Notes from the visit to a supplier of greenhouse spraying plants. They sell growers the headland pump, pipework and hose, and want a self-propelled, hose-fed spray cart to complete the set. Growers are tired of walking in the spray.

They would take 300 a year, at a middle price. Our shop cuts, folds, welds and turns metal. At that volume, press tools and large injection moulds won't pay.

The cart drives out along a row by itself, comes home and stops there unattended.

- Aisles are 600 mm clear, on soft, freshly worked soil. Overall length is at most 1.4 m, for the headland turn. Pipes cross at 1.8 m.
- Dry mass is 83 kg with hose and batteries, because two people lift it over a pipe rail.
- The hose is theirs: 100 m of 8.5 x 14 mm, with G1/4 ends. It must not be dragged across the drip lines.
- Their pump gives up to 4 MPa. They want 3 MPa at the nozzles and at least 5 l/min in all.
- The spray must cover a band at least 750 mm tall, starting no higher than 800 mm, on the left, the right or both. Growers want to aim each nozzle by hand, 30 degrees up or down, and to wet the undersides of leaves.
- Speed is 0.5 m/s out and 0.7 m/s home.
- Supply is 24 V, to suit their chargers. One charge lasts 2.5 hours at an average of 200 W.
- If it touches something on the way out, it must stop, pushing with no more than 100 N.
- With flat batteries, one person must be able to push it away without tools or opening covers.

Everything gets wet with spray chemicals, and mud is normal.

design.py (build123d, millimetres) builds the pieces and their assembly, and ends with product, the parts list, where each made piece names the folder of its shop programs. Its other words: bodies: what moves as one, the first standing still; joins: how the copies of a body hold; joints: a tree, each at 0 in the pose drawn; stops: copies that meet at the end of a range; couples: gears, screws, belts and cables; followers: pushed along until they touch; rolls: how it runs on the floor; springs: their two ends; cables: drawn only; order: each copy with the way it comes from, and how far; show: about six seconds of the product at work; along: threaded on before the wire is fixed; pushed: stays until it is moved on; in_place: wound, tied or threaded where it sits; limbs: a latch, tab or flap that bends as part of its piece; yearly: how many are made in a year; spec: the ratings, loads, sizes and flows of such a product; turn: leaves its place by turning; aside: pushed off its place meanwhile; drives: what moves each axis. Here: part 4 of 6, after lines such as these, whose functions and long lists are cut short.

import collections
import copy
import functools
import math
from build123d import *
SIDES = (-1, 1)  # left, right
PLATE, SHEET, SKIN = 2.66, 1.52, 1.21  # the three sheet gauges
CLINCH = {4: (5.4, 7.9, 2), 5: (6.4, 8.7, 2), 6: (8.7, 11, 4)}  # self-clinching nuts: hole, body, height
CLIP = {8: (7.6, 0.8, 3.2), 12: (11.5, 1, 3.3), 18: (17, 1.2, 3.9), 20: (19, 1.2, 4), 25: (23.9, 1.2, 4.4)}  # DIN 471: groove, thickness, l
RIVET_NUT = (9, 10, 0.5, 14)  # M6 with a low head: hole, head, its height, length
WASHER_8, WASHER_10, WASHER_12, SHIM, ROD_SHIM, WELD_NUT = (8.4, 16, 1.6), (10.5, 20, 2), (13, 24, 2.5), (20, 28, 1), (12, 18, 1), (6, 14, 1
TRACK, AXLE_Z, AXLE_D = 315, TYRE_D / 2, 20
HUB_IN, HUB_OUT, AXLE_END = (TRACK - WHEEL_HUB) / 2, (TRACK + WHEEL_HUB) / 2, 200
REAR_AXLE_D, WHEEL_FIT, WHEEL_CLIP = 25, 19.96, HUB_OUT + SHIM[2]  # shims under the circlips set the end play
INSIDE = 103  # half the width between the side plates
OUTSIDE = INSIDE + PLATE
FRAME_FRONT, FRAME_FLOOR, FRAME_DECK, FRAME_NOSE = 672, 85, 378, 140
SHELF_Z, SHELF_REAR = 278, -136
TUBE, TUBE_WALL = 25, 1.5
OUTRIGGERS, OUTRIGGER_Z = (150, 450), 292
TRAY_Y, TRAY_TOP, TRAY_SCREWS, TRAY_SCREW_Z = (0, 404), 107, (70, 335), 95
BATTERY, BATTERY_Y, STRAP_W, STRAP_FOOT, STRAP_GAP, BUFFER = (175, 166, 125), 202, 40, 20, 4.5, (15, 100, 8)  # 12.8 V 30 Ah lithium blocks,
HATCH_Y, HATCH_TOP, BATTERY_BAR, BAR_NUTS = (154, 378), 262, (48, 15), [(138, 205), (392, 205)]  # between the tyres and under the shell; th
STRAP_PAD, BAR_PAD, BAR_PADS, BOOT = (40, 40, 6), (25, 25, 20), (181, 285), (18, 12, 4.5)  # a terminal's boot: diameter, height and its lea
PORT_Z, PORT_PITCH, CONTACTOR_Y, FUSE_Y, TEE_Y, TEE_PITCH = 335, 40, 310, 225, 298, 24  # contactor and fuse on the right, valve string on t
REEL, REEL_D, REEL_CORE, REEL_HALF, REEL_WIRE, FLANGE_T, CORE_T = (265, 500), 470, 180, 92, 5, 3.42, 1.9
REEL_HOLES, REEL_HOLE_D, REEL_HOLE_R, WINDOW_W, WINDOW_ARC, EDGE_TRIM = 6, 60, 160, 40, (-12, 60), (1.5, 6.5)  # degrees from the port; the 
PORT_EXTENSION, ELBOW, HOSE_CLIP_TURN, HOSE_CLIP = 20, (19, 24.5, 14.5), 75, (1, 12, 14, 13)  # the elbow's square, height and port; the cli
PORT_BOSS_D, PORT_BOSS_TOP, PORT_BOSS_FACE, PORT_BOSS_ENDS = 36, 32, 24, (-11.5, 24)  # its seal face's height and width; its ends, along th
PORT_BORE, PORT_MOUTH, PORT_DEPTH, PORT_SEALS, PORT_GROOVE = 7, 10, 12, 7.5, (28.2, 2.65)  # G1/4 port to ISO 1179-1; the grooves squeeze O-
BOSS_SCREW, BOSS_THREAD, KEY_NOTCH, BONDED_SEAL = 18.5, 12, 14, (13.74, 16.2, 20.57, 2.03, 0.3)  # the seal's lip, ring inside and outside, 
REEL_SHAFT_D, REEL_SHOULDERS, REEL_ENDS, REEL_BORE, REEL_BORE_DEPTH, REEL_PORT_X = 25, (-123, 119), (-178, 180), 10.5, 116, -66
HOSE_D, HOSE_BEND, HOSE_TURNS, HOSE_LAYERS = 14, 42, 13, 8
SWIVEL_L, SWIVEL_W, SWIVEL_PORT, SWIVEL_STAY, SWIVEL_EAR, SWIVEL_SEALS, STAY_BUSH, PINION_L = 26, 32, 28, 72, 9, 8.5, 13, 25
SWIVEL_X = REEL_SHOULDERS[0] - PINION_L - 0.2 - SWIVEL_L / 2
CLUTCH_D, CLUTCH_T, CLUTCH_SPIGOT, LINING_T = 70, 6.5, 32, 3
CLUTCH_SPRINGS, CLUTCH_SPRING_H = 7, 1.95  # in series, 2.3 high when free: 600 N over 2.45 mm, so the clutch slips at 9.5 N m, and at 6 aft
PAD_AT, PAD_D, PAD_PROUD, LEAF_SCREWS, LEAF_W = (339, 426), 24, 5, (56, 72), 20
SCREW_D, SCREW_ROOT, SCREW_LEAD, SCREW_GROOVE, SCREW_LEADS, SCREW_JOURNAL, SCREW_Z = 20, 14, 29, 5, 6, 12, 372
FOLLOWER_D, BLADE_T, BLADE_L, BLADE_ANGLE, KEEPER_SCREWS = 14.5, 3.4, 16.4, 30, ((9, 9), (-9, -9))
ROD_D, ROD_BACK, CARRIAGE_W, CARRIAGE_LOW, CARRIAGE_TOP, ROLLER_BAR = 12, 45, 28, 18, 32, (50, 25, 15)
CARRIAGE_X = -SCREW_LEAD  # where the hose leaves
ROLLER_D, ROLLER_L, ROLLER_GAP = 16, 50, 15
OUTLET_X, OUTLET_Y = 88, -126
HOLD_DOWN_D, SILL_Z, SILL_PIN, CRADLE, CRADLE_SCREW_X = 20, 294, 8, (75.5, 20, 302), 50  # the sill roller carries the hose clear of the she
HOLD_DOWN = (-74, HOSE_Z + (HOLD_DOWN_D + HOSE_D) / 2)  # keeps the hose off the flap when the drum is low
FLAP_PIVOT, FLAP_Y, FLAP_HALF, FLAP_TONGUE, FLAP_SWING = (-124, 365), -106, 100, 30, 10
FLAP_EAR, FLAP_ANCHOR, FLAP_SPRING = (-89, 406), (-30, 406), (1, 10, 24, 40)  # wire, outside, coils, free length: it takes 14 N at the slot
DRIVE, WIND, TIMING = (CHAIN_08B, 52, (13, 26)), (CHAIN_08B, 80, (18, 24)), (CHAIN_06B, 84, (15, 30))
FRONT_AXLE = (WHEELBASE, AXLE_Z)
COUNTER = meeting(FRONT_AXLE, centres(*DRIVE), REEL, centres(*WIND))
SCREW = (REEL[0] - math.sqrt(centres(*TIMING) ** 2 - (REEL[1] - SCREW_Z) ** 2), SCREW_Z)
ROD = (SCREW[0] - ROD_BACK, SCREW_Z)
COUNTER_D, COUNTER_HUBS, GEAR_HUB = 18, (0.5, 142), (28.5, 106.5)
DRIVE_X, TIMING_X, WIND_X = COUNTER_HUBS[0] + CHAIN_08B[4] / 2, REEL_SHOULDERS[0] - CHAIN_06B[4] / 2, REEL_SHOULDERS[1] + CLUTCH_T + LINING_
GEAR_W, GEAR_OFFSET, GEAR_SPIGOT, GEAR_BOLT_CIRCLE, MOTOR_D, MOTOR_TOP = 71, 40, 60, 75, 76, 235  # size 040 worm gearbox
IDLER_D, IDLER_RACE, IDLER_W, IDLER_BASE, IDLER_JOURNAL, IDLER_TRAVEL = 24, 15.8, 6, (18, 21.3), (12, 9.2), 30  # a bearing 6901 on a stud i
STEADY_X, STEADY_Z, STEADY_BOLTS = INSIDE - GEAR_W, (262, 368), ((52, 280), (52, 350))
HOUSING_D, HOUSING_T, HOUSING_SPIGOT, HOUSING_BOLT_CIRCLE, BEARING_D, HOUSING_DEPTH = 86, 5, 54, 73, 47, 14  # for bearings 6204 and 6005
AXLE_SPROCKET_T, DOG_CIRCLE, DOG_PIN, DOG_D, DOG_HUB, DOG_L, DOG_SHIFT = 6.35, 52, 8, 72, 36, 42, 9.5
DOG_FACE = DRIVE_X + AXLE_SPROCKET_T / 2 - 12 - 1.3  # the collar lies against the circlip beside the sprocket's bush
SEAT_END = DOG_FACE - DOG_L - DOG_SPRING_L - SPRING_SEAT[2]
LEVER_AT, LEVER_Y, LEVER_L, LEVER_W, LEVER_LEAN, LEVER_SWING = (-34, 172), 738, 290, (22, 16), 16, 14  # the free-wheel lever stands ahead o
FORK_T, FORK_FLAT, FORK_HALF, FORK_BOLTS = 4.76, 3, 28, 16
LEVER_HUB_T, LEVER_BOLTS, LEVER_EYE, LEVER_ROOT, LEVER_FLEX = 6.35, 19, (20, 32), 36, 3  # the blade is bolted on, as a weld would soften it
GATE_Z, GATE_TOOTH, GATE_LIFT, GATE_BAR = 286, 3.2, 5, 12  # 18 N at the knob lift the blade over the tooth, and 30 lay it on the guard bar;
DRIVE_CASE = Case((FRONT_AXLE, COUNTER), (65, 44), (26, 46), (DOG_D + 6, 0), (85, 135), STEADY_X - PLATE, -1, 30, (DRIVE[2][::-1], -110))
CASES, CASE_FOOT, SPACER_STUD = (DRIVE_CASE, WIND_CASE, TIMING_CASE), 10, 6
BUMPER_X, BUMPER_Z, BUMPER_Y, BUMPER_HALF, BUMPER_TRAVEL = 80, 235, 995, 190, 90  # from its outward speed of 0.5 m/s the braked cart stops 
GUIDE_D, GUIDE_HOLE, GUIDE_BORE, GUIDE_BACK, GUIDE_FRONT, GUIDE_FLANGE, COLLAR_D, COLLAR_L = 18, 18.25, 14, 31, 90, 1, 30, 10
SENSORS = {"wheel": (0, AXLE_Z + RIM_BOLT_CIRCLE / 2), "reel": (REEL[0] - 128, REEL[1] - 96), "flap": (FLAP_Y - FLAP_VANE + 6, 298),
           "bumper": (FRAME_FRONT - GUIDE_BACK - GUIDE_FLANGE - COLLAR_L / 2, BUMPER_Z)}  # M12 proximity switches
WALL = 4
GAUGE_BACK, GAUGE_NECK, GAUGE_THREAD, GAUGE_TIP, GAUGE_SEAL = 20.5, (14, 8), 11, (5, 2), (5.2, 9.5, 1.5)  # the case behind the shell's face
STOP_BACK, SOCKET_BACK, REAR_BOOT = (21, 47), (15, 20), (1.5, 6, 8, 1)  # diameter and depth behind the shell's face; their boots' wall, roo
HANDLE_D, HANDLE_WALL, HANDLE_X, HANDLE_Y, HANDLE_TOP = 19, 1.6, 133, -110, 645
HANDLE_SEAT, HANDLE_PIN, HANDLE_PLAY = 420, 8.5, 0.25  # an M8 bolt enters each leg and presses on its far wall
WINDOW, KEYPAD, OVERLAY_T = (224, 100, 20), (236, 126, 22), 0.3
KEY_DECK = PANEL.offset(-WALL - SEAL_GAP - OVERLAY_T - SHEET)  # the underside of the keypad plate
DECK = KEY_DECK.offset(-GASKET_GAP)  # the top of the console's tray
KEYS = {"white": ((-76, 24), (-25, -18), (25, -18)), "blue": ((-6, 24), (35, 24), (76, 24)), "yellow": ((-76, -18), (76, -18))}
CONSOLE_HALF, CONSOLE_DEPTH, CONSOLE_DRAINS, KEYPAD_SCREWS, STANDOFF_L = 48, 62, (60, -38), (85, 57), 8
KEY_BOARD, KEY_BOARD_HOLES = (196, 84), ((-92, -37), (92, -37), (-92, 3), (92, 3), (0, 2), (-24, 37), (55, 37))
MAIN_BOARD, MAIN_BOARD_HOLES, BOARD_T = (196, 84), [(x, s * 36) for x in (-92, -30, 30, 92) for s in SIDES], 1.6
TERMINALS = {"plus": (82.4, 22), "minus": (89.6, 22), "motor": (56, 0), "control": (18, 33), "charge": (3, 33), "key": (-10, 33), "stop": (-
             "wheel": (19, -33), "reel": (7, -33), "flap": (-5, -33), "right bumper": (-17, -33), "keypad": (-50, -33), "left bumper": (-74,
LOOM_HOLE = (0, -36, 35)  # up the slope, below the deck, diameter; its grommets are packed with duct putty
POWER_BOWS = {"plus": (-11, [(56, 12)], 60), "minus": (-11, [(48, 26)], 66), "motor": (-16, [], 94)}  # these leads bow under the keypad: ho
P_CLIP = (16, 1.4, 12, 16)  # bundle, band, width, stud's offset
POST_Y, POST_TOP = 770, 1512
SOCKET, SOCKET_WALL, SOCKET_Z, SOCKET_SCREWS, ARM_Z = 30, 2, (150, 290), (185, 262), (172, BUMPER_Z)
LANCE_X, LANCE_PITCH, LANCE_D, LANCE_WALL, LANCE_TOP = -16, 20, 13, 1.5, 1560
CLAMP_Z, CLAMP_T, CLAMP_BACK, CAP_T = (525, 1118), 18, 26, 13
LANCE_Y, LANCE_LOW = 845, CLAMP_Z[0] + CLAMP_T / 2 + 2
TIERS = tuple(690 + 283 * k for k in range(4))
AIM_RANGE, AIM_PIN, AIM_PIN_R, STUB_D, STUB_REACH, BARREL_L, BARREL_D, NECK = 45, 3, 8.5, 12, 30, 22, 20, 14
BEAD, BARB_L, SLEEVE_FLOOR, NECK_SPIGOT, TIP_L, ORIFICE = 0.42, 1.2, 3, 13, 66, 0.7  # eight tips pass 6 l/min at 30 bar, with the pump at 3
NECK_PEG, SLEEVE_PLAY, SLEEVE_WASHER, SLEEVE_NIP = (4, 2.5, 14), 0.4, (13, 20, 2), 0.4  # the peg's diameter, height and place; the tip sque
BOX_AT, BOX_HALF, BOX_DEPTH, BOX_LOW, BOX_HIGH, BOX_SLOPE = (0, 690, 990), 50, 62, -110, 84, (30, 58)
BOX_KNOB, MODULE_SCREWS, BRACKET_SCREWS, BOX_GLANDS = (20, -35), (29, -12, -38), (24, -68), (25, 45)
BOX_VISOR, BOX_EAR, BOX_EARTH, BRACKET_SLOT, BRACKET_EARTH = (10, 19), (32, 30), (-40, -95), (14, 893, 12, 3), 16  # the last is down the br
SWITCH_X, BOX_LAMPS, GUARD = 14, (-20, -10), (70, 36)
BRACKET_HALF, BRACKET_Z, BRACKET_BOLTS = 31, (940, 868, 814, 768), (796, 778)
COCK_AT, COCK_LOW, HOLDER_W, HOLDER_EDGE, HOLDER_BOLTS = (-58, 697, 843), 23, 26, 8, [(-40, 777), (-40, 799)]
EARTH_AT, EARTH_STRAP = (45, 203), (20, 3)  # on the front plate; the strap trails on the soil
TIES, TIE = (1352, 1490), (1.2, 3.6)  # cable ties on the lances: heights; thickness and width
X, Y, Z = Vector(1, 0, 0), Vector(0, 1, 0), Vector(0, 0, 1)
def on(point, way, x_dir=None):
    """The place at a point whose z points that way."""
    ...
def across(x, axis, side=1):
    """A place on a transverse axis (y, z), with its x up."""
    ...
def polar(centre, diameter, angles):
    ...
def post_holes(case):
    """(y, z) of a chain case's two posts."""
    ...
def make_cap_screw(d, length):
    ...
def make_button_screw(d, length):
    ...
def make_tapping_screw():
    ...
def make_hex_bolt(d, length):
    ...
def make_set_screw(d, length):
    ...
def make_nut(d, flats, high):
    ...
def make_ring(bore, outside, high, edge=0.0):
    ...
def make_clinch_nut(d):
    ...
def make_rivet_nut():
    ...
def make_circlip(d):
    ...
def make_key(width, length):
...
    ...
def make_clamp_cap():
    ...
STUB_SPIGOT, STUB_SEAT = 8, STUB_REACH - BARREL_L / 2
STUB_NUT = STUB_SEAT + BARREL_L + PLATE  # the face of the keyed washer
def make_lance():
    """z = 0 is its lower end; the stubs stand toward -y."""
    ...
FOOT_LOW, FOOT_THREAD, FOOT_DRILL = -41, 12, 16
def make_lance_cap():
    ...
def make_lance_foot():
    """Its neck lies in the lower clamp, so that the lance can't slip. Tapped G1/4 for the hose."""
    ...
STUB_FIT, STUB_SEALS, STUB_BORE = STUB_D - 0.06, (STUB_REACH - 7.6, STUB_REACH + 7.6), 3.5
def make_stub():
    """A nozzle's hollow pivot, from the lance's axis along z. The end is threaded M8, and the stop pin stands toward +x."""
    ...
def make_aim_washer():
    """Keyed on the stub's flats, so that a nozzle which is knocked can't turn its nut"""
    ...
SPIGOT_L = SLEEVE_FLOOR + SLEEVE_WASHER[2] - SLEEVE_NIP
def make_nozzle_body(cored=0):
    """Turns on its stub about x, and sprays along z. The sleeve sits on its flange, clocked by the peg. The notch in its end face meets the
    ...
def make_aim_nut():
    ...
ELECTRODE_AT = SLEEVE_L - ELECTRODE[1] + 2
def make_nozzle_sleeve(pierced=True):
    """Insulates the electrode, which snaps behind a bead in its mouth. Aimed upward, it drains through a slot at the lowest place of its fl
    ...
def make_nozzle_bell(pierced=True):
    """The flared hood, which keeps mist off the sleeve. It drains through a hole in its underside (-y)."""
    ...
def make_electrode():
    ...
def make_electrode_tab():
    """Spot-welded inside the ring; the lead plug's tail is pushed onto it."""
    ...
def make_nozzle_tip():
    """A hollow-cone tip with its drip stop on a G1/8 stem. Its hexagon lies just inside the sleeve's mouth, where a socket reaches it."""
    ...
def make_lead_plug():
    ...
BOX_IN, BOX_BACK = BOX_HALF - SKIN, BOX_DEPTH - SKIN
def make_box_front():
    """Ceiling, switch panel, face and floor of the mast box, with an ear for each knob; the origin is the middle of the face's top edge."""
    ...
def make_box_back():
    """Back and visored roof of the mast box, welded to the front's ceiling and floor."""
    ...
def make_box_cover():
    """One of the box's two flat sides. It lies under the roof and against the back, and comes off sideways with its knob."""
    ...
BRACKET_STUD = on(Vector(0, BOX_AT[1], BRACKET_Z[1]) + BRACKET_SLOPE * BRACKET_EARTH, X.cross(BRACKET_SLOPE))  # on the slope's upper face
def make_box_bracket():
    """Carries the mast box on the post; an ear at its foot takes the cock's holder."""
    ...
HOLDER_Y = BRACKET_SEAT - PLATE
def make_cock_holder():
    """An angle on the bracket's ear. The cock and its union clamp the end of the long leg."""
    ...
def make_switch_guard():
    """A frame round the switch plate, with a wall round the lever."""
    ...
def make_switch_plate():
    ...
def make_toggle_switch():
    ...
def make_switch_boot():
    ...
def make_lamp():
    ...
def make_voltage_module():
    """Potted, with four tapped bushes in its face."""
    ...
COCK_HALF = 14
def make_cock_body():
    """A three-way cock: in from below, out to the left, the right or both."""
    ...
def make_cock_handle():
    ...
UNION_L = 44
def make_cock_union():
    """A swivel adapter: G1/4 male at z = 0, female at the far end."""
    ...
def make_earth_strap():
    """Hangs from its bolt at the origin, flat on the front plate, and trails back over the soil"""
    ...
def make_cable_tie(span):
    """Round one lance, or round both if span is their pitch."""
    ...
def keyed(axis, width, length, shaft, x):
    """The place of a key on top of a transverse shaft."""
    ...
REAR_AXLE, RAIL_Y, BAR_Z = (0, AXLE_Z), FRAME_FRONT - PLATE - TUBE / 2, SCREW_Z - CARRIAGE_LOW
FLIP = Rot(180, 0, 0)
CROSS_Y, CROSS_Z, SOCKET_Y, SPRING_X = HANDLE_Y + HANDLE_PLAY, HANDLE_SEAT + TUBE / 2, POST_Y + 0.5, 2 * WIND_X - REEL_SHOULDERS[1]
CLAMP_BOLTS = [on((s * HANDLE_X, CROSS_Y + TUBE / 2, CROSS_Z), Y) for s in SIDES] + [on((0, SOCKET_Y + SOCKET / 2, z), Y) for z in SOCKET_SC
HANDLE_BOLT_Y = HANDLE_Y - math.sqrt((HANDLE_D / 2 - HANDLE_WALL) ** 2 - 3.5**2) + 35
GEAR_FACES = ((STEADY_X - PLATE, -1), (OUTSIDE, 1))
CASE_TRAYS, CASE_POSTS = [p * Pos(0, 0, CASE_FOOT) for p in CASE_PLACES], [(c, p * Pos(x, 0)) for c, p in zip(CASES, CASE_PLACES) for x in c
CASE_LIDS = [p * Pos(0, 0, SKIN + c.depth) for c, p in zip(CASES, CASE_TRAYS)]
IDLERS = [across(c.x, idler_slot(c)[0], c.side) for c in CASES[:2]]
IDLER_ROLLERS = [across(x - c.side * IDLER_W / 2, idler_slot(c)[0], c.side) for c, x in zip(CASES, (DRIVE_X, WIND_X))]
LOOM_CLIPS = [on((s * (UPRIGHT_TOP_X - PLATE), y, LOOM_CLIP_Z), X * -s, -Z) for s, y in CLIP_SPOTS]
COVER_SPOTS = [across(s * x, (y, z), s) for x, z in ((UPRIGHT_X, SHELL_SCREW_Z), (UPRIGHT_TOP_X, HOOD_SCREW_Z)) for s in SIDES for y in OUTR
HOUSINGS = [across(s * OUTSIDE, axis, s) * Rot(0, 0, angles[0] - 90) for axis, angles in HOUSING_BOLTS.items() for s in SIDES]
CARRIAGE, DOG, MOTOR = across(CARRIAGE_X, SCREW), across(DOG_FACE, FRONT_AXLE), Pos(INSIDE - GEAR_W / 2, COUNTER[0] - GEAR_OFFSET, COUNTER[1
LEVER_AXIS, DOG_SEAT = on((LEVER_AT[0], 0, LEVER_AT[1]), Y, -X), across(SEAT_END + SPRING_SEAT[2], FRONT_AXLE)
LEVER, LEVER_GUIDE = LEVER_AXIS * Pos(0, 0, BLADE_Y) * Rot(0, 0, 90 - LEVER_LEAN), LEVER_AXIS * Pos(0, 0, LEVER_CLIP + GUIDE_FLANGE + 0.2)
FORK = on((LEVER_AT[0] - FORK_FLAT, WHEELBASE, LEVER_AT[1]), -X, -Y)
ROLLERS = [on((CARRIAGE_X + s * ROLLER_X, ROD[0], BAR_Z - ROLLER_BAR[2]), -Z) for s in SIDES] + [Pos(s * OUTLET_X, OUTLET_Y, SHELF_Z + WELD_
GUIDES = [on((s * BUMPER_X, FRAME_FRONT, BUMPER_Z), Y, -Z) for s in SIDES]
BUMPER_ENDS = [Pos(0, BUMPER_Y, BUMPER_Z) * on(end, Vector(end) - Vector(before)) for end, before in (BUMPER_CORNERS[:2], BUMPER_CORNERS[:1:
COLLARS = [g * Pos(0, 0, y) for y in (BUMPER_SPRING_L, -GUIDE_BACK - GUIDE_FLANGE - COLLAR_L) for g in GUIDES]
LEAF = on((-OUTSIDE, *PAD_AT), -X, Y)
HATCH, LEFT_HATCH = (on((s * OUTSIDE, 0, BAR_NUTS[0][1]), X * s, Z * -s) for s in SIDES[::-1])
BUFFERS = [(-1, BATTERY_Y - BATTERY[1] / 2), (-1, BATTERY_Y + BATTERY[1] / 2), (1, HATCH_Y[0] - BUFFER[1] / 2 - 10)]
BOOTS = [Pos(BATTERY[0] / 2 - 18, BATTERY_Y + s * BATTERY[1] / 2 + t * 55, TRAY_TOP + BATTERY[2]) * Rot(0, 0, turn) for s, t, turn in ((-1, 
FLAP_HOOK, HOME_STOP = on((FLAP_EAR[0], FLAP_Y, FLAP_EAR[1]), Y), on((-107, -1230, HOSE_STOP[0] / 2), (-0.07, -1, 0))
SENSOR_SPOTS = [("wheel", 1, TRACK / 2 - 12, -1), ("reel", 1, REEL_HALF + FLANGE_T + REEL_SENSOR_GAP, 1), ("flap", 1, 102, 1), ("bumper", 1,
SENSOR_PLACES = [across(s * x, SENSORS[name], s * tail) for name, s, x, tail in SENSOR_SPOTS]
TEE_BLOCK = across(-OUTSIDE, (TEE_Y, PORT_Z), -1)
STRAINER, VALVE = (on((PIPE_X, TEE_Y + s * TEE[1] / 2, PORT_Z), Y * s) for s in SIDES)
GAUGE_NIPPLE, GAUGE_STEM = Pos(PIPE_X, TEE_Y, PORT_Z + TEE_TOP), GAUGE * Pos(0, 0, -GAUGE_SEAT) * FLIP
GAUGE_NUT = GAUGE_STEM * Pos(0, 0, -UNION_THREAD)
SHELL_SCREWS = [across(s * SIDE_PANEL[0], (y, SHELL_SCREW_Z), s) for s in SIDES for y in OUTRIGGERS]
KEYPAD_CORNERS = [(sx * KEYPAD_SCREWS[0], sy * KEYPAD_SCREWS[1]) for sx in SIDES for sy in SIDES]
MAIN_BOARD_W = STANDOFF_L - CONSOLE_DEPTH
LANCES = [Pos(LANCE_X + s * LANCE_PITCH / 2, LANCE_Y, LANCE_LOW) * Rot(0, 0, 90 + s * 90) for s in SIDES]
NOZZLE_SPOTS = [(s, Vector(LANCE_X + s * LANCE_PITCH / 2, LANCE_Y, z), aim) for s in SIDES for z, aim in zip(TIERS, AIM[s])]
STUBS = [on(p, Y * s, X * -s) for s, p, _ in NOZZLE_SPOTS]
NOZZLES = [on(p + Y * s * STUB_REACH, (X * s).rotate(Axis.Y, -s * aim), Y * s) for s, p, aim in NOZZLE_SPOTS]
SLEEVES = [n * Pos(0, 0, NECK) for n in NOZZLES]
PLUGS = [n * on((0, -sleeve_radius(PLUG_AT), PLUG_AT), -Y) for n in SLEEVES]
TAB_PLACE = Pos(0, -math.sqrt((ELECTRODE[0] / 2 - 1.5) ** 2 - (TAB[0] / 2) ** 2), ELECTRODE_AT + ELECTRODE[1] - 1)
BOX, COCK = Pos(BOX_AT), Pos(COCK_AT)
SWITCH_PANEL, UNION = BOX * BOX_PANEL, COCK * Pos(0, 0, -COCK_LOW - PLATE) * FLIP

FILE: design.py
PORT_SEAT = Pos(REEL_PORT_X, REEL[0], REEL[1] + PORT_BOSS_TOP)
REEL_PORT = PORT_SEAT * Pos(0, 0, BONDED_SEAL[3])
HOSE_ELBOW, CLIP_NUT = REEL_PORT * Pos(0, 0, PORT_EXTENSION), Pos(CLIP_SCREW_X, *REEL) * Rot(-HOSE_CLIP_TURN, 0, 0) * Pos(0, 0, REEL_CORE / 2)
EDGE_TRIMS = [Pos(REEL_PORT_X, *REEL) * Rot(-angle, 0, 0) * on((0, 0, 0), X * s) for s, angle in zip(SIDES, WINDOW_ARC)]
HOSE_ENDS = [HOSE_ELBOW * on((0, ELBOW[0] / 2, ELBOW[2]), Y), on((SWIVEL_X, REEL[0] - SWIVEL_PORT, REEL[1]), -Y), STRAINER * Pos(0, 0, INLINE_L), VALVE * Pos(0, 0, INLINE_L),
             UNION * Pos(0, 0, UNION_L), *[COCK * on((s * COCK_HALF, 0, 0), X * s) for s in SIDES], *[p * Pos(0, 0, FOOT_LOW) * FLIP * Rot(0, 0, 30) for p in LANCES]]
BOX_GROMMET, BOX_GLAND = (BOX * Pos(s * BOX_GLANDS[0], BOX_GLANDS[1], BOX_LOW) for s in SIDES)
BOX_STUD, EARTH = BOX * on((BOX_EARTH[0], 0, BOX_EARTH[1]), Y), Pos(EARTH_AT[0], FRAME_FRONT, EARTH_AT[1])

if __name__ == "__main__":
    side_plate, outrigger, upright, mast_arm = make_side_plate(), make_outrigger(), make_upright(), make_mast_arm()
    clinch_4, clinch_5, clinch_6 = (make_clinch_nut(d) for d in CLINCH)
    tyre, idle_rim, drive_rim, wheel_bearings, housing = make_tyre(), make_rim(False), make_rim(True), make_wheel_bearings(), make_bearing_housing()
    clip = {d: make_circlip(d) for d in CLIP}
    cap_screw, button_screw, hex_bolt, ring, nut, key, standoff = map(functools.cache, (make_cap_screw, make_button_screw, make_hex_bolt, make_ring, make_nut, make_key, make_standoff))
    flange, rim, hub, clutch_disc, lining = make_reel_flange(), make_reel_rim(), make_reel_hub(), make_clutch_disc(), make_clutch_lining()
    bush, rod, roller, shoulder_screw, sensor = make_screw_bush(), make_guide_rod(), make_roller(), make_shoulder_screw(ROLLER_L), make_sensor()
    guide, bumper_rod, collar, spring, set_screw = make_bumper_guide(), make_bumper_rod(), make_bumper_collar(), make_bumper_spring(), make_set_screw(6, 8)
    battery, buffer, inline_body, nipple, ferrule = make_battery(), make_battery_buffer(), make_inline_body(), make_hose_nipple(), make_hose_ferrule()
    keypad_key, tapping_screw, star_knob, box_knob = make_keypad_key(), make_tapping_screw(), make_knob(32, 10, 21, 16, 7), make_knob(26, 4, 14, 10, 12)
    lance, lance_cap, lance_foot, stub, clamp, clamp_cap = make_lance(), make_lance_cap(), make_lance_foot(), make_stub(), make_lance_clamp(), make_clamp_cap()
    body, sleeve, bell, electrode, tip, plug, aim_nut = make_nozzle_body(), make_nozzle_sleeve(), make_nozzle_bell(), make_electrode(), make_nozzle_tip(), make_lead_plug(), make_aim_nut()
    swivel_seal, stub_seal, lamp, guide_bush, p_clip = make_o_ring(16.5, 2), make_o_ring(9.5, 1.5), make_lamp(), make_guide_bush(), make_p_clip()
    aim_washer, tab, box_cover, edge_trim, clutch_spring = make_aim_washer(), make_electrode_tab(), make_box_cover(), make_edge_trim(), make_clutch_spring()
    boot, battery_pad, bar_pad, idler_stud = make_terminal_boot(), make_pad(STRAP_PAD), make_pad(BAR_PAD), make_idler_stud()

    assembly = Compound(children=[
        *[Plane.YZ.offset(x).location * side_plate for x in (-OUTSIDE, INSIDE)],  # Side plate
        *[across(s * INSIDE, p, -s) * clinch_6 for s in SIDES for p in PLATE_NUTS],  # Plate nut
        *[across(s * INSIDE, p, -s) * clinch_5 for s in SIDES for p in FITTING_NUTS[s]],  # Fitting nut
        across(-OUTSIDE, STAY, -1) * ring(*WELD_NUT, 0.3),  # Stay nut-1
        Pos() * make_rear_plate(),  # Rear plate-1
        *[Pos(s * OUTLET_X, OUTLET_Y, SHELF_Z) * ring(*WELD_NUT, 0.3) for s in SIDES],  # Shelf nut
        Pos() * make_front_plate(),  # Front plate-1
        across(0, (RAIL_Y, ARM_Z[1])) * make_nose_rail(),  # Nose rail-1
        across(0, (RAIL_Y, ARM_Z[0])) * make_lower_rail(),  # Lower rail-1
        DECK.location * make_console_tray(),  # Console tray-1
        *[DECK.location * Pos(*p, -SHEET) * FLIP * clinch_4 for p in KEYPAD_CORNERS],  # Console nut
        *[DECK.location * Pos(*p, -CONSOLE_DEPTH) * ring(3, 4.2, STANDOFF_L) for p in MAIN_BOARD_HOLES],  # Controller standoff
        across(0, REAR_AXLE) * make_rear_axle(),  # Rear axle-1
        *[across(s * INSIDE, (y, OUTRIGGER_Z), s) * outrigger for s in SIDES for y in OUTRIGGERS],  # Outrigger
        *[Pos(s * UPRIGHT_X, y) * Rot(0, 0, 90 - s * 90) * upright for s in SIDES for y in OUTRIGGERS],  # Upright
        *[p * Pos(0, 0, -PLATE) * FLIP * clinch_5 for p in COVER_SPOTS],  # Cover nut
        across(0, (CROSS_Y, CROSS_Z)) * make_cross_tube(),  # Cross tube-1
        *[across(s * CROSS_HALF, (CROSS_Y, CROSS_Z), s) * make_tube_plug() for s in SIDES],  # Cross tube plug
        *[on((0, FRAME_FRONT, z), Y) * mast_arm for z in ARM_Z],  # Mast arm
        Pos(0, SOCKET_Y, SOCKET_Z[0]) * make_mast_socket(),  # Mast socket-1
        Pos(0, SOCKET_Y, SOCKET_Z[0]) * make_socket_floor(),  # Socket floor-1
        *[p * nut(8, 14, 6.5) for p in CLAMP_BOLTS],  # Weld nut

        *[across(s * TRACK / 2, REAR_AXLE, s) * idle_rim for s in SIDES],  # Idle rim
        *[across(s * TRACK / 2, REAR_AXLE, s) * tyre for s in SIDES],  # Idle tyre
        *[across(s * TRACK / 2, REAR_AXLE, s) * wheel_bearings for s in SIDES],  # Wheel bearings
        *[across(s * HUB_OUT, axis, s) * ring(*SHIM) for axis in (REAR_AXLE, FRONT_AXLE) for s in SIDES],  # Wheel shim
        *[across(s * WHEEL_CLIP, axis, s) * clip[20] for axis in (REAR_AXLE, FRONT_AXLE) for s in SIDES],  # Wheel circlip
        across(0, FRONT_AXLE) * make_front_axle(),  # Front axle-1
        *[keyed(FRONT_AXLE, *k) * key(*k[:2]) for k in AXLE_KEYS],  # Axle key
        *[across(x, FRONT_AXLE, s) * clip[20] for x, s in ((SEAT_END, -1), (DOG_FACE, 1), (SPROCKET_FACE + 3, 1))],  # Axle circlip
        across(SPROCKET_FACE - AXLE_SPROCKET_T, FRONT_AXLE) * make_axle_sprocket(),  # Axle sprocket-1
        across(SPROCKET_FACE, FRONT_AXLE) * make_sprocket_bush(),  # Sprocket bush-1
        DOG * make_dog_collar(),  # Dog collar-1
        *[DOG * Pos(*p, -12) * ring(0, DOG_PIN, 24, 0.8) for p in DOG_HOLES],  # Dog pin
        across(SEAT_END, FRONT_AXLE) * make_spring_seat(),  # Spring seat-1
        DOG_SEAT * make_dog_spring(),  # Dog spring-1
        LEVER_GUIDE * guide,  # Lever guide-1
        *[LEVER_GUIDE * end * guide_bush for end in (Pos(0, 0, GUIDE_BACK + GUIDE_FRONT), FLIP)],  # Lever bush
        LEVER_AXIS * make_lever_shaft(),  # Lever shaft-1
        LEVER_AXIS * Pos(0, 0, LEVER_CLIP) * FLIP * clip[12],  # Lever circlip-1
        FORK * make_dog_fork(),  # Dog fork-1
        *[FORK * Pos(s * FORK_BOLTS, 0, FORK_T) * hex_bolt(6, 12) for s in SIDES],  # Fork bolt
        LEVER * Pos(0, 0, -LEVER_HUB_T) * make_lever_hub(),  # Lever hub-1
        LEVER * make_dog_lever(),  # Dog lever-1
        *[LEVER * Pos(*p, PLATE) * hex_bolt(6, 10) for p in LEVER_HOLES],  # Lever bolt
        LEVER * Pos(LEVER_L, 0, PLATE) * make_ball_knob(),  # Lever knob-1
        LEVER * Pos(LEVER_L, 0) * FLIP * button_screw(6, 10),  # Knob screw-1
        Pos(0, 0, GATE_Z) * make_lever_gate(),  # Lever gate-1
        *[p * housing for p in HOUSINGS],  # Bearing housing
        *[p * Pos(*hole, HOUSING_T) * cap_screw(6, 12) for p in HOUSINGS for hole in HOUSING_HOLES],  # Housing screw
        *[across(s * INSIDE, FRONT_AXLE, s) * ring(28.6, BEARING_D, 14, 0.3) for s in SIDES],  # Axle bearing outer
        *[across(s * INSIDE, FRONT_AXLE, s) * ring(AXLE_D, 28.6, 14) for s in SIDES],  # Axle bearing inner
        *[across(s * TRACK / 2, FRONT_AXLE, s) * drive_rim for s in SIDES],  # Drive rim
        *[across(s * TRACK / 2, FRONT_AXLE, s) * tyre for s in SIDES],  # Drive tyre

        across(INSIDE, COUNTER) * make_gear_case(),  # Gear case-1
        across(INSIDE, COUNTER) * make_gear_output(),  # Gear output-1
        MOTOR * make_motor(),  # Motor-1
        MOTOR * make_motor_brake(),  # Motor brake-1
        Pos() * make_gear_steady(),  # Gear steady-1
        *[on((x, FRAME_FRONT - 2 * PLATE, z), -Y) * clinch_6 for x, z in STEADY_BOLTS],  # Steady nut
        *[on((x, FRAME_FRONT, z), Y) * hex_bolt(6, 10) for x, z in STEADY_BOLTS],  # Steady bolt
        *[across(STEADY_X, p) * clinch_5 for p in post_holes(DRIVE_CASE)],  # Tail nut
        *[across(x, p, s) * hex_bolt(6, 12) for x, s in GEAR_FACES for p in GEAR_BOLTS],  # Gear bolt
        *[p * idler_stud for p in IDLERS],  # Idler stud
        *[p * ring(IDLER_RACE, IDLER_D, IDLER_W, 0.3) for p in IDLER_ROLLERS],  # Idler roller
        *[p * ring(IDLER_JOURNAL[0], IDLER_RACE, IDLER_W) for p in IDLER_ROLLERS],  # Idler race
        *[p * Pos(0, 0, IDLER_CLIP) * clip[12] for p in IDLERS],  # Idler circlip
        *[p * Pos(0, 0, -PLATE) * FLIP * ring(*WASHER_8) for p in IDLERS],  # Idler washer
        *[p * Pos(0, 0, -PLATE - WASHER_8[2]) * FLIP * hex_bolt(8, 12) for p in IDLERS],  # Idler bolt
        across(0, COUNTER) * make_countershaft(),  # Countershaft-1
        *[keyed(COUNTER, *k) * key(*k[:2]) for k in COUNTER_KEYS[::2]],  # Pinion key
        keyed(COUNTER, *COUNTER_KEYS[1]) * key(*COUNTER_KEYS[1][:2]),  # Gear key-1
        *[across(x, COUNTER, s) * clip[18] for x, s in zip(COUNTER_HUBS, SIDES)],  # Countershaft circlip
        across(DRIVE_X, COUNTER) * make_sprocket(DRIVE[0], DRIVE[2][0], DRIVE_RUN[1][0], COUNTER_D, 6, (37, COUNTER_HUBS[0] - DRIVE_X, GEAR_HUB[0] - DRIVE_X)),  # Drive pinion-1
        across(DRIVE_X, COUNTER) * make_chain(DRIVE, DRIVE_RUN),  # Drive chain-1
        across(WIND_X, COUNTER) * make_freewheel_hub(),  # Freewheel hub-1
        across(WIND_X, COUNTER) * make_sprocket(WIND[0], WIND[2][0], WIND_RUN[1][0], 42, 0, (54, -FREEWHEEL_HALF, FREEWHEEL_HALF)),  # Freewheel sprocket-1
        across(WIND_X, COUNTER) * make_chain(WIND, WIND_RUN),  # Winding chain-1
        *[p * standoff(CASE_FOOT) for _, p in CASE_POSTS],  # Case foot
        *[p * Pos(0, 0, CASE_FOOT + SKIN) * standoff(c.depth) for c, p in CASE_POSTS[:4]],  # Case post
        *[p * Pos(0, 0, CASE_FOOT + SKIN) * standoff(c.depth) for c, p in CASE_POSTS[4:]],  # Short case post
        *[p * Pos(0, 0, CASE_FOOT + 2 * SKIN + c.depth) * button_screw(5, 8) for c, p in CASE_POSTS],  # Case screw
        CASE_TRAYS[0] * make_drive_tray(),  # Drive tray-1
        CASE_LIDS[0] * make_drive_lid(),  # Drive lid-1
        CASE_TRAYS[1] * make_winding_tray(),  # Winding tray-1
        CASE_LIDS[1] * make_winding_lid(),  # Winding lid-1
        CASE_TRAYS[2] * make_timing_tray(),  # Timing tray-1
        CASE_LIDS[2] * make_timing_lid(),  # Timing lid-1

        across(0, REEL) * make_reel_core(),  # Reel core-1
        *[p * edge_trim for p in EDGE_TRIMS],  # Edge trim
        across(REEL_PORT_X, REEL) * make_port_boss(),  # Port boss-1
        *[across(REEL_PORT_X + s * PORT_SEALS, REEL) * make_o_ring(REEL_SHAFT_D, 2) for s in SIDES],  # Boss seal
        PORT_SEAT * Pos(BOSS_SCREW, 0) * cap_screw(6, 30),  # Boss screw-1
        PORT_SEAT * ring(*BONDED_SEAL[1:4]),  # Bonded seal ring-1
        PORT_SEAT * make_bonded_seal_lip(),  # Bonded seal lip-1
        REEL_PORT * make_port_extension(),  # Port extension-1
        HOSE_ELBOW * make_hose_elbow(),  # Hose elbow-1
        CLIP_NUT * make_rivet_nut(),  # Clip nut-1
        CLIP_NUT * Pos(0, 0, RIVET_NUT[2]) * make_hose_clip(),  # Hose clip-1
        CLIP_NUT * Pos(0, 0, RIVET_NUT[2] + 2 * HOSE_CLIP[0]) * button_screw(6, 16),  # Clip screw-1
        *[across(s * REEL_HALF, REEL, s) * flange for s in SIDES],  # Reel flange
        *[across(s * (REEL_HALF + FLANGE_T / 2), REEL, s) * rim for s in SIDES],  # Reel rim
        *[across(0, REEL, s) * hub for s in SIDES],  # Reel hub
        across(0, REEL) * make_reel_shaft(),  # Reel shaft-1
        across(0, REEL) * make_wound_hose(),  # Supply hose-1
        keyed(REEL, *REEL_KEYS[1]) * key(*REEL_KEYS[1][:2]),  # Drum key-1
        *[keyed(REEL, *k) * key(*k[:2]) for k in REEL_KEYS[::2]],  # Reel key
        *[across(s * INSIDE, REEL, s) * ring(32, BEARING_D, 12, 0.3) for s in SIDES],  # Reel bearing outer
        *[across(s * INSIDE, REEL, s) * ring(REEL_SHAFT_D, 32, 12) for s in SIDES],  # Reel bearing inner
        *[across(s * REEL_CLIP, REEL, s) * clip[25] for s in SIDES],  # Reel circlip
        *[across(x, REEL, s) * clutch_disc for x, s in ((REEL_SHOULDERS[1], 1), (SPRING_X, -1))],  # Clutch disc
        *[across(WIND_X + s * WIND[0][4] / 2, REEL, s) * lining for s in SIDES],  # Clutch lining
        across(WIND_X, REEL) * make_sprocket(WIND[0], WIND[2][1], WIND_RUN[1][1], CLUTCH_SPIGOT),  # Clutch sprocket-1
        *[across(SPRING_X + (k + k % 2) * CLUTCH_SPRING_H, REEL, (-1) ** k) * clutch_spring for k in range(CLUTCH_SPRINGS)],  # Clutch spring
        *[across(SPRING_X + CLUTCH_SPRINGS * CLUTCH_SPRING_H + x, REEL) * nut(20, 30, 10) for x in (0, 10)],  # Clutch nut
        across(TIMING_X, REEL) * make_sprocket(TIMING[0], TIMING[2][0], TIMING_RUN[1][0], 20, 6, (34, TIMING[0][4] / 2 - PINION_L, 0)),  # Timing pinion-1
        across(TIMING_X, REEL) * make_chain(TIMING, TIMING_RUN),  # Timing chain-1
        *[across(SWIVEL_X + s * SWIVEL_SEALS, REEL) * swivel_seal for s in SIDES],  # Swivel seal
        across(SWIVEL_X, REEL) * make_swivel(),  # Swivel-1
        across(SWIVEL_X - SWIVEL_L / 2 - 0.1, REEL, -1) * clip[20],  # Swivel circlip-1
        across(REEL_ENDS[0], REEL, -1) * make_shaft_plug(),  # Shaft plug-1
        across(SWIVEL_X + SWIVEL_L / 2, STAY, -1) * ring(7.8, STAY_BUSH + 0.2, SWIVEL_EAR),  # Stay bush-1
        across(-OUTSIDE - WELD_NUT[2], STAY, -1) * shoulder_screw,  # Swivel stay-1
        across(-REEL_HALF - FLANGE_T, PAD_AT, -1) * make_drag_pad(),  # Drag pad-1
        LEAF * make_drag_leaf(),  # Drag leaf-1
        *[LEAF * Pos(x, 0, LEAF_T) * button_screw(5, 6) for x in LEAF_SCREWS],  # Leaf screw

        across(0, SCREW) * make_traverse_screw(),  # Traverse screw-1
        *[across(s * OUTSIDE, SCREW, s) * bush for s in SIDES],  # Screw bush
        *[across(s * (OUTSIDE + BUSH_T), p, s) * button_screw(5, 10) for s in SIDES for p in BUSH_BOLTS],  # Bush screw
        keyed(SCREW, *SCREW_KEY) * key(*SCREW_KEY[:2]),  # Screw key-1
        across(TIMING_X, SCREW) * make_sprocket(TIMING[0], TIMING[2][1], TIMING_RUN[1][1], SCREW_JOURNAL, 4, (32, SCREW_CLIP - TIMING_X, -BUSH_END - 1 - TIMING_X)),  # Screw sprocket-1
        across(SCREW_CLIP, SCREW, -1) * clip[12],  # Screw circlip-1
        *[across(ROD_SHIM[2] / 2, axis) * rod for axis in RODS],  # Guide rod
        *[across(OUTSIDE, axis) * ring(*ROD_SHIM) for axis in RODS],  # Rod shim
        *[across(ROD_SHIM[2] / 2 + s * ROD_CLIP, axis, s) * clip[12] for s in SIDES for axis in RODS],  # Rod circlip
        CARRIAGE * make_carriage(),  # Carriage-1
        CARRIAGE * on((0, 0, 0), X) * Rot(0, 0, BLADE_ANGLE - 90) * make_follower(),  # Follower-1
        CARRIAGE * on((CARRIAGE_TOP, 0, 0), X) * Rot(0, 0, 90) * make_follower_keeper(),  # Follower keeper-1
        *[CARRIAGE * on((CARRIAGE_TOP + SHEET, y, z), X) * button_screw(4, 10) for y, z in KEEPER_SCREWS],  # Keeper screw
        Pos(CARRIAGE_X, ROD[0], BAR_Z) * make_roller_bar(),  # Roller bar-1
        *[on((CARRIAGE_X, SCREW[0] - y, BAR_Z - ROLLER_BAR[2]), -Z) * cap_screw(5, 25) for y in BAR_SCREWS],  # Bar screw
        *[p * roller for p in ROLLERS],  # Roller
        *[p * shoulder_screw for p in ROLLERS],  # Roller screw

        across(0, HOLD_DOWN) * make_hold_down_roller(),  # Hold down roller-1
        Pos(0, *FLAP_PIVOT) * make_flap(),  # Flap-1
        *[across(s * INSIDE, FLAP_PIVOT, -s) * ring(*WASHER_12) for s in SIDES],  # Flap washer
        across(CLINCH[5][2] - INSIDE, FLAP_ANCHOR) * make_spring_anchor(),  # Spring anchor-1
        FLAP_HOOK * make_flap_spring(),  # Flap spring-1
        Pos(0, OUTLET_Y, SHELF_Z) * make_sill_cradle(),  # Sill cradle-1
        *[Pos(s * CRADLE_SCREW_X, OUTLET_Y, SHELF_Z + SHEET) * clinch_5 for s in SIDES],  # Cradle nut
        *[Pos(s * CRADLE_SCREW_X, OUTLET_Y, SHELF_Z - SHEET) * FLIP * button_screw(5, 6) for s in SIDES],  # Cradle screw
        across(0, (OUTLET_Y, SILL_Z)) * make_sill_roller(),  # Sill roller-1
        across(0, (OUTLET_Y, SILL_Z)) * make_sill_pin(),  # Sill pin-1
        *[across(s * SILL_CLIP, (OUTLET_Y, SILL_Z), s) * clip[8] for s in SIDES],  # Sill circlip
        HOME_STOP * make_hose_stop(),  # Hose stop-1

        Pos(0, BUMPER_Y, BUMPER_Z) * make_bumper_bow(),  # Bumper bow-1
        *[on((s * BUMPER_X, BUMPER_Y + 4, BUMPER_Z), -Y) * bumper_rod for s in SIDES],  # Bumper rod
        *[p * make_round_plug() for p in BUMPER_ENDS],  # Bumper plug
        *[p * Pos(0, 0, -GUIDE_BACK) * guide for p in GUIDES],  # Bumper guide
        *[p * end * guide_bush for end in (Pos(0, 0, GUIDE_FRONT), Pos(0, 0, -GUIDE_BACK) * FLIP) for p in GUIDES],  # Guide bush
        *[p * spring for p in GUIDES],  # Bumper spring
        *[p * collar for p in COLLARS],  # Bumper collar
        *[p * on((ROD_D / 2 + 8, 0, COLLAR_L / 2), X) * set_screw for p in COLLARS],  # Collar screw
        *[p * sensor for p in SENSOR_PLACES[:1] + SENSOR_PLACES[2:]],  # Proximity switch
        SENSOR_PLACES[1] * sensor,  # Reel switch-1
        *[across(s * OUTSIDE, SENSORS[name], s) * nut(12, 18, 6) for name, s, _, _ in SENSOR_SPOTS],  # Switch nut

        TEE_BLOCK * make_tee_block(),  # Tee block-1
        *[across(-OUTSIDE - TEE[2], p, -1) * cap_screw(5, 60) for p in TEE_HOLES],  # Tee screw
        STRAINER * inline_body,  # Strainer head-1
        on(STRAINER.position - Y * INLINE_L / 2, -Z) * make_strainer_bowl(),  # Strainer bowl-1
        VALVE * inline_body,  # Valve body-1
        on(VALVE.position + Y * INLINE_L / 2, Z, Y) * make_valve_coil(),  # Valve coil-1
        GAUGE_NIPPLE * make_gauge_nipple(),  # Gauge nipple-1
        *[p * nipple for p in HOSE_ENDS],  # Hose nipple
        *[p * ferrule for p in HOSE_ENDS],  # Hose ferrule

        Pos(0, 0, TRAY_TOP) * make_battery_tray(),  # Battery tray-1
        *[across(s * (TRAY_HALF - SHEET), (y, TRAY_SCREW_Z), -s) * clinch_6 for s in SIDES for y in TRAY_SCREWS],  # Tray nut
        *[across(s * OUTSIDE, (y, TRAY_SCREW_Z), s) * hex_bolt(6, 10) for s in SIDES for y in TRAY_SCREWS],  # Tray bolt
        *[Pos(0, y, TRAY_TOP - SHEET) * FLIP * clinch_6 for y in STRAP_HOLES],  # Strap nut
        *[Pos(s * (BATTERY[0] + BUFFER[0]) / 2, y, TRAY_TOP) * buffer for s, y in BUFFERS],  # Battery buffer
        *[Pos(0, BATTERY_Y + s * BATTERY[1] / 2, TRAY_TOP) * battery for s in SIDES],  # Battery
        *[p * boot for p in BOOTS],  # Terminal boot
        *[p * make_battery_bar() for p in (HATCH, LEFT_HATCH)],  # Battery bar
        *[HATCH * Pos(0, y) * bar_pad for y in BAR_PADS],  # Bar pad
        LEFT_HATCH * Pos(0, BAR_PADS[1]) * bar_pad,  # Bar pad-3
        *[Pos(0, BATTERY_Y + s * BATTERY[1] / 2, TRAY_TOP + BATTERY[2] + STRAP_GAP) * battery_pad for s in SIDES],  # Battery pad
        *[across(s * INSIDE, p, -s) * clinch_6 for s in SIDES[::-1] for p in BAR_NUTS],  # Bar nut
        *[across(-OUTSIDE - SHEET, p, -1) * hex_bolt(6, 10) for p in BAR_NUTS],  # Bar bolt
        *[across(OUTSIDE + SHEET, p) * box_knob for p in BAR_NUTS],  # Bar knob
        Pos(0, BATTERY_Y, TRAY_TOP) * make_battery_strap(),  # Battery strap-1
        *[Pos(0, y, TRAY_TOP + SHEET) * hex_bolt(6, 10) for y in STRAP_HOLES],  # Strap bolt
        across(OUTSIDE, (CONTACTOR_Y, PORT_Z)) * make_contactor(),  # Contactor-1
        across(OUTSIDE, (FUSE_Y, PORT_Z)) * make_fuse_holder(),  # Fuse holder-1
        *[across(OUTSIDE + 3, p) * button_screw(5, 8) for p in PORTS[CONTACTOR_Y] + PORTS[FUSE_Y]],  # Contactor screw
        *[across(s * INSIDE, LOOM_AT, s) * make_grommet(LOOM_HOLE[2], 28, PLATE, 42) for s in SIDES],  # Loom grommet
        *[p * p_clip for p in LOOM_CLIPS],  # Loom clip
        DECK.location * Pos(0, 0, MAIN_BOARD_W) * make_controller_board(),  # Controller board-1
        *[DECK.location * Pos(*p, MAIN_BOARD_W + BOARD_T) * button_screw(3, 6) for p in MAIN_BOARD_HOLES],  # Controller screw
        KEY_DECK.location * make_keypad_plate(),  # Keypad plate-1
        *[KEY_DECK.location * Pos(*p, SHEET) * FLIP * ring(3, 4.2, STANDOFF_L) for p in KEY_BOARD_HOLES],  # Keypad standoff
        *[KEY_DECK.location * Pos(*p) * keypad_key for p in KEYS["white"]],  # White key
        *[KEY_DECK.location * Pos(*p) * keypad_key for p in KEYS["blue"]],  # Blue key
        *[KEY_DECK.location * Pos(*p) * keypad_key for p in KEYS["yellow"]],  # Yellow key
        KEY_DECK.location * Pos(0, 0, -KEY_SKIRT - BOARD_T) * make_keypad_board(),  # Keypad board-1
        *[KEY_DECK.location * Pos(*p, -KEY_SKIRT - BOARD_T) * FLIP * button_screw(3, 6) for p in KEY_BOARD_HOLES],  # Keypad board screw
        KEY_DECK.location * Pos(0, 0, SHEET) * make_keypad_overlay(),  # Keypad overlay-1
        KEY_DECK.location * make_keypad_gasket(),  # Keypad gasket-1
        KEY_DECK.location * Pos(0, 0, SHEET + OVERLAY_T) * make_window_seal(),  # Window seal-1
        *[KEY_DECK.location * Pos(*p, SHEET) * button_screw(4, 8) for p in KEYPAD_CORNERS],  # Keypad screw

        Pos() * make_shell(),  # Shell-1
        Pos() * make_hood(),  # Hood-1
        *[p * ring(*COVER_PAD) for p in COVER_SPOTS],  # Cover pad
        *[p * ring(*COVER_SPACER) for p in COVER_SPOTS],  # Cover spacer
        *[p * ring(5.3, 15, 1) for p in SHELL_SCREWS + HOOD_HOLES],  # Cover washer
        *[p * Pos(0, 0, 1) * button_screw(5, 12) for p in SHELL_SCREWS + HOOD_HOLES],  # Cover screw
        Pos(0, HANDLE_Y, HANDLE_SEAT) * make_handle(),  # Handle-1
        *[on((s * HANDLE_X, HANDLE_BOLT_Y, CROSS_Z), Y) * hex_bolt(8, 35) for s in SIDES],  # Handle bolt
        *[p * Pos(0, 0, 6.5) * nut(8, 13, 4) for p in CLAMP_BOLTS],  # Lock nut
        GAUGE * make_gauge_case(),  # Gauge case-1
        GAUGE * make_gauge_dial(),  # Gauge dial-1
        GAUGE * make_gauge_pointer(),  # Gauge pointer-1
        GAUGE * Pos(0, 0, 5.8) * ring(0, 47, 1),  # Gauge glass-1
        *[p * Pos(0, 0, 1.5) * tapping_screw for p in GAUGE_SCREWS],  # Gauge screw
        GAUGE_STEM * ring(*GAUGE_SEAL),  # Gauge washer-1
        GAUGE_NUT * make_gauge_union(),  # Gauge union-1
        KEY_SWITCH * make_key_switch(),  # Key switch-1
        REAR_STOP * make_panel_socket(16),  # Rear stop switch-1
        REAR_STOP * make_stop_knob(),  # Rear stop knob-1
        CHARGE_SOCKET * make_panel_socket(6.5),  # Charging socket-1
        CHARGE_SOCKET * make_socket_cap(),  # Socket cap-1
        MAST_SOCKET * make_panel_socket(16),  # Mast connector-1
        MAST_SOCKET * make_mast_plug(),  # Mast plug-1
        *[p * Pos(0, 0, -WALL - 0.08) * FLIP * nut(20, 24, 4) for p in PANEL_FITTINGS],  # Panel nut
        STOP_BUTTON * make_stop_body(),  # Stop switch-1
        STOP_BUTTON * make_stop_head(),  # Stop head-1
        STOP_BUTTON * Pos(0, 0, -WALL - 0.09) * FLIP * ring(22, 29, 6, 0.5),  # Stop nut-1
        STOP_BUTTON * make_rear_boot(STOP_BACK, 32, 4),  # Stop boot-1
        CHARGE_SOCKET * make_rear_boot(SOCKET_BACK, 8, 5),  # Socket boot-1
        RISER_HOLE * Pos(0, 0, -WALL) * make_grommet(24, 16, WALL, 29),  # Nose grommet-1

        Pos(0, POST_Y, SOCKET_Z[0]) * make_post(),  # Post-1
        Pos(0, POST_Y, POST_TOP) * make_tube_plug(),  # Post plug-1
        *[on((0, POST_Y + TUBE / 2 + 16, z), Y) * hex_bolt(8, 16) for z in SOCKET_SCREWS],  # Socket bolt
        *[Pos(0, POST_Y, z) * clamp for z in CLAMP_Z],  # Lance clamp
        *[on((0, POST_Y - TUBE / 2 - 16, z), -Y) * star_knob for z in CLAMP_Z],  # Clamp knob
        *[Pos(LANCE_X, LANCE_Y, z) * clamp_cap for z in CLAMP_Z],  # Clamp cap
        *[on((LANCE_X, LANCE_Y + CAP_T, z), Y) * cap_screw(5, 25) for z in CLAMP_Z],  # Cap screw
        *[p * lance for p in LANCES],  # Lance
        *[p * Pos(0, 0, LANCE_TOP - LANCE_LOW) * lance_cap for p in LANCES],  # Lance cap
        *[p * lance_foot for p in LANCES],  # Lance foot
        *[p * stub for p in STUBS],  # Stub
        *[p * Pos(AIM_PIN_R, 0, STUB_SEAT - 5.8) * ring(0, AIM_PIN, 8, 0.3) for p in STUBS],  # Stop pin
        *[p * Pos(0, 0, z) * stub_seal for p in STUBS for z in STUB_SEALS],  # Stub seal
        *[p * Pos(0, 0, STUB_NUT - PLATE) * aim_washer for p in STUBS],  # Aim washer
        *[p * Pos(0, 0, STUB_NUT) * aim_nut for p in STUBS],  # Aim nut
        *[p * body for p in NOZZLES],  # Nozzle body
        *[p * sleeve for p in SLEEVES],  # Nozzle sleeve
        *[p * bell for p in SLEEVES],  # Nozzle bell
        *[p * Pos(0, 0, ELECTRODE_AT) * electrode for p in SLEEVES],  # Electrode
        *[p * TAB_PLACE * tab for p in SLEEVES],  # Electrode tab
        *[p * Pos(0, 0, SLEEVE_FLOOR - SLEEVE_NIP / 2) * ring(*SLEEVE_WASHER) for p in SLEEVES],  # Sleeve washer
        *[p * Pos(0, 0, SPIGOT_L) * ring(*WASHER_10) for p in SLEEVES],  # Tip washer
        *[p * Pos(0, 0, SPIGOT_L + WASHER_10[2]) * tip for p in SLEEVES],  # Nozzle tip
        *[p * plug for p in PLUGS],  # Lead plug
        Pos() * make_box_bracket(),  # Box bracket-1
        *[on((0, BRACKET_SEAT - PLATE, z), -Y) * hex_bolt(6, 16) for z in BRACKET_BOLTS],  # Bracket bolt
        *[on((0, POST_Y - TUBE / 2, z), -Y) * make_rivet_nut() for z in BRACKET_BOLTS],  # Bracket nut
        BRACKET_STUD * clinch_5,  # Bond nut-1
        BRACKET_STUD * Pos(0, 0, -PLATE) * FLIP * button_screw(5, 8),  # Bond screw-1
        BOX * make_box_front(),  # Box front-1
        BOX * make_box_back(),  # Box back-1
        BOX_STUD * Pos(0, 0, SKIN) * clinch_4,  # Return nut-1
        BOX_STUD * FLIP * button_screw(4, 8),  # Return screw-1
        *[BOX * on((s * BRACKET_SCREWS[0], SKIN, BRACKET_SCREWS[1]), Y) * clinch_6 for s in SIDES],  # Box nut
        *[BOX * on((s * BRACKET_SCREWS[0], -PLATE, BRACKET_SCREWS[1]), -Y) * hex_bolt(6, 10) for s in SIDES],  # Box bolt
        *[BOX * across(s * (BOX_IN - SKIN), BOX_KNOB, -s) * clinch_6 for s in SIDES],  # Knob nut
        BOX * make_voltage_module(),  # Voltage module-1
        *[BOX * on((s * MODULE_SCREWS[0], 0, z), -Y) * button_screw(4, 8) for s in SIDES for z in MODULE_SCREWS[1:]],  # Module screw
        SWITCH_PANEL * make_switch_guard(),  # Switch guard-1
        SWITCH_PANEL * Pos(0, 0, 1.2) * make_switch_plate(),  # Switch plate-1
        SWITCH_PANEL * Pos(SWITCH_X, 0, -SKIN) * make_toggle_switch(),  # Toggle switch-1
        SWITCH_PANEL * Pos(SWITCH_X, 0, 2.2) * make_switch_boot(),  # Switch boot-1
        *[SWITCH_PANEL * Pos(x, -4, -SKIN - 1) * lamp for x in BOX_LAMPS],  # Lamp
        BOX_GROMMET * make_grommet(20, 15, SKIN, 25),  # Box grommet-1
        BOX_GLAND * FLIP * make_gland(),  # Box gland-1
        BOX_GLAND * Pos(0, 0, SKIN) * nut(12, 17, 5),  # Gland nut-1
        *[BOX * Plane.YZ.offset(x).location * box_cover for x in (-BOX_HALF, BOX_IN)],  # Box cover
        *[BOX * across(s * BOX_HALF, BOX_KNOB, s) * box_knob for s in SIDES],  # Box knob
        Pos() * make_cock_holder(),  # Cock holder-1
        *[on((x, BRACKET_SEAT, z), Y) * clinch_5 for x, z in HOLDER_BOLTS],  # Holder nut
        *[on((x, HOLDER_Y - PLATE, z), -Y) * hex_bolt(5, 10) for x, z in HOLDER_BOLTS],  # Holder bolt
        COCK * make_cock_body(),  # Cock body-1
        COCK * make_cock_handle(),  # Cock handle-1
        UNION * make_cock_union(),  # Cock union-1
        Pos(LANCE_X, LANCE_Y, TIES[0]) * make_cable_tie(LANCE_PITCH),  # Loom tie-1
        Pos(LANCE_X + LANCE_PITCH / 2, LANCE_Y, TIES[1]) * make_cable_tie(0),  # Lance tie-1
        EARTH * on((0, -PLATE, 0), -Y) * clinch_6,  # Earth nut-1
        EARTH * make_earth_strap(),  # Earth strap-1
        EARTH * on((0, EARTH_STRAP[1], 0), Y) * hex_bolt(6, 12),  # Earth bolt-1
    ])


# ---------------------------------------------------------------- Hoses and cables


def xyz(point):
    return [round(v, 3) + 0.0 for v in (point.position if isinstance(point, Location) else Vector(point))]


def ahead(place, distance):
    return (place * Pos(0, 0, distance)).position


def cable(d, colour, *corners, first="frame", last="frame", bend=8):
    """Runs straight between the corners and bends at each, to at most bend diameters. It lies on the body first, and its far end on last."""
    points = [Vector(c) for c in corners]
    legs = [b - a for a, b in zip(points, points[1:])]
    needs = [0] + [math.tan(math.radians(u.get_angle(v)) / 2) for u, v in zip(legs, legs[1:])] + [0]
    room = [0.97 * leg.length / max(a + b, 0.01) for leg, a, b in zip(legs, needs, needs[1:])]
    through = [(points[0], legs[0])]
    for k, (u, v) in enumerate(zip(legs, legs[1:]), 1):
        cut = needs[k] * min(bend * d, room[k - 1], room[k])
        through += [(points[k] - u.normalized() * cut, u), (points[k] + v.normalized() * cut, v)]
    through.append((points[-1], legs[-1]))
    return {"d": d, "finish": f"{colour} rubber", "through": [[last if k >= len(through) - 2 else first, xyz(p), xyz(way.normalized())] for k, (p, way) in enumerate(through)]}


def hose(colour, start, *corners, end=None, d=HOSE_D):
    """From one crimped end by the corners to another."""
    return cable(d, colour, ahead(HOSE_ENDS[start], 27), *corners, *([ahead(HOSE_ENDS[end], 27)] if end else []), bend=12)


def lead(name, d, colour, lane, out, *corners, bend=8):
    """From a connector on the controller, through the loom hole on its side, to x = out and on by the corners."""
    x, v = TERMINALS[name]
    side, (dv, dw) = math.copysign(1, corners[0][0]), polar((0, 0), 19 * (lane is not None), [lane or 0])[0]
    spot = lambda x, v, w: DECK.from_local_coords((x, v, w))
    hole = (LOOM_HOLE[0] + dv, LOOM_HOLE[1] + dw)
    top, bow, join = POWER_BOWS.get(name, (max(hole[1], -33), [], 88))
    return cable(d, colour, spot(x, v, MAIN_BOARD_W + BOARD_T), *[spot(*p, top) for p in [(x, v), *bow]], spot(side * join, *hole), spot(side * out, *hole), *corners, bend=bend)


def sensor_tail(index, more=0):
    return ahead(SENSOR_PLACES[index], 50 + more)


def drip_loop(fitting, back, drop):
    """The last corners of a lead that hangs below a fitting in the nose's pod, and rises into its boot."""
    spout = fitting * boot_spout(back)
    low = ahead(spout, drop)
    return [(low.X - 80, FRAME_FRONT + 12, low.Z), (low.X - 30, FRAME_FRONT + 20, low.Z), low, spout.position]


def clipped(clips, d, angle):
    """The corners of a lead's way through the loom's clips, in which it lies against the band at this angle."""
    bundle, band, _, offset = P_CLIP
    (x, z), = polar((-offset, bundle / 2 + band), bundle - d, [angle])
    return [(LOOM_CLIPS[k] * Pos(x, 0, z)).position + Y * dy for k in clips for dy in (-35, 35)]


def electrode_lead(index):
    """From the module through the grommet, in one bundle along the left of box and lances, and in a slack loop to its nozzle's plug."""
    (side, pivot, _), tier = NOZZLE_SPOTS[index], index % len(TIERS)
    (dx, dy), = polar((0, 0), 9.5, [45 * (2 * tier + (side > 0))])
    x, y, floor = BOX_GROMMET.position + Vector(dx, dy)
    under, lane = floor - 30 + dx, (LANCE_X - 29 + dx / 2, LANCE_Y + 2 + dy / 2)
    route = [(x, y - 10, MODULE_LOW), (x, y - 10, MODULE_LOW - 14), (x, y, floor + 18), (x, y, under), (-66 - dx, y + 4, under)]
    if tier > 1:
        route += [(-62 - dx, y + 12, TIERS[1] + 70), (*lane, CLAMP_Z[1] - 45), (*lane, pivot.Z - (175 if tier > 2 else 125))]
    elif tier == 0:
        route += [(-62 - dx, y + 50, under - 20), (*lane, pivot.Z + 70), (*lane, pivot.Z - 60)]
    else:
        route += [(-62 - dx, y + 50, under - 10)]
    if side > 0:
        route += [(lane[0] + 4, LANCE_Y + STUB_REACH, pivot.Z - (125, 125, 108, 135)[tier])]  # round the front of the lances
    elif tier == 0:
        route += [(*lane, pivot.Z - 125)]
    return cable(3.5, "black", *route, ahead(PLUGS[index], 95 if tier < 2 else 68), ahead(PLUGS[index], 48), last=NOZZLE_NAMES[index])


def hose_tail():
    """From the elbow through the core's window, in one bend, and on through its clip into the first turn on the drum."""
    start, r = ahead(HOSE_ENDS[0], 27), REEL_CORE / 2 + EDGE_TRIM[0] + HOSE_D / 2
    centre, below = Vector(start.X, *REEL), start.Z - REEL[1] - HOSE_BEND
    turn, last = math.degrees(math.acos(below / (r - HOSE_BEND))), HOSE_CLIP_TURN + 12
    knee = Vector(start.X, REEL[0] + math.sqrt((r - HOSE_BEND) ** 2 - below**2), start.Z)
    through = [(start, Y), (knee, Y), *[(centre + Z.rotate(Axis.X, -a) * r, Y.rotate(Axis.X, -a)) for a in (turn, last)]]
    return {"d": HOSE_D, "finish": "yellow rubber", "through": [["reel", xyz(p), xyz(way)] for p, way in through]}


NOZZLE_NAMES = [f"{side} nozzle {k + 1}" for side in ("left", "right") for k in range(len(TIERS))]
MODULE_LOW, POLE_Z, STUD_X = BOX_AT[2] + sum(MODULE_SCREWS[1:]) / 2 - 20, TRAY_TOP + BATTERY[2] + BOOT[2], OUTSIDE + 49
POLES = [p * on((6, 0, BOOT[2]), X) for p in BOOTS]
MOTOR_Y, BRAKE_Z, HOSE_TOP, GLAND_Y = MOTOR.position.Y, MOTOR.position.Z + MOTOR_TOP + 18, REEL_CORE / 2 + HOSE_LAYERS * HOSE_D, BOX_GLAND.position.Y
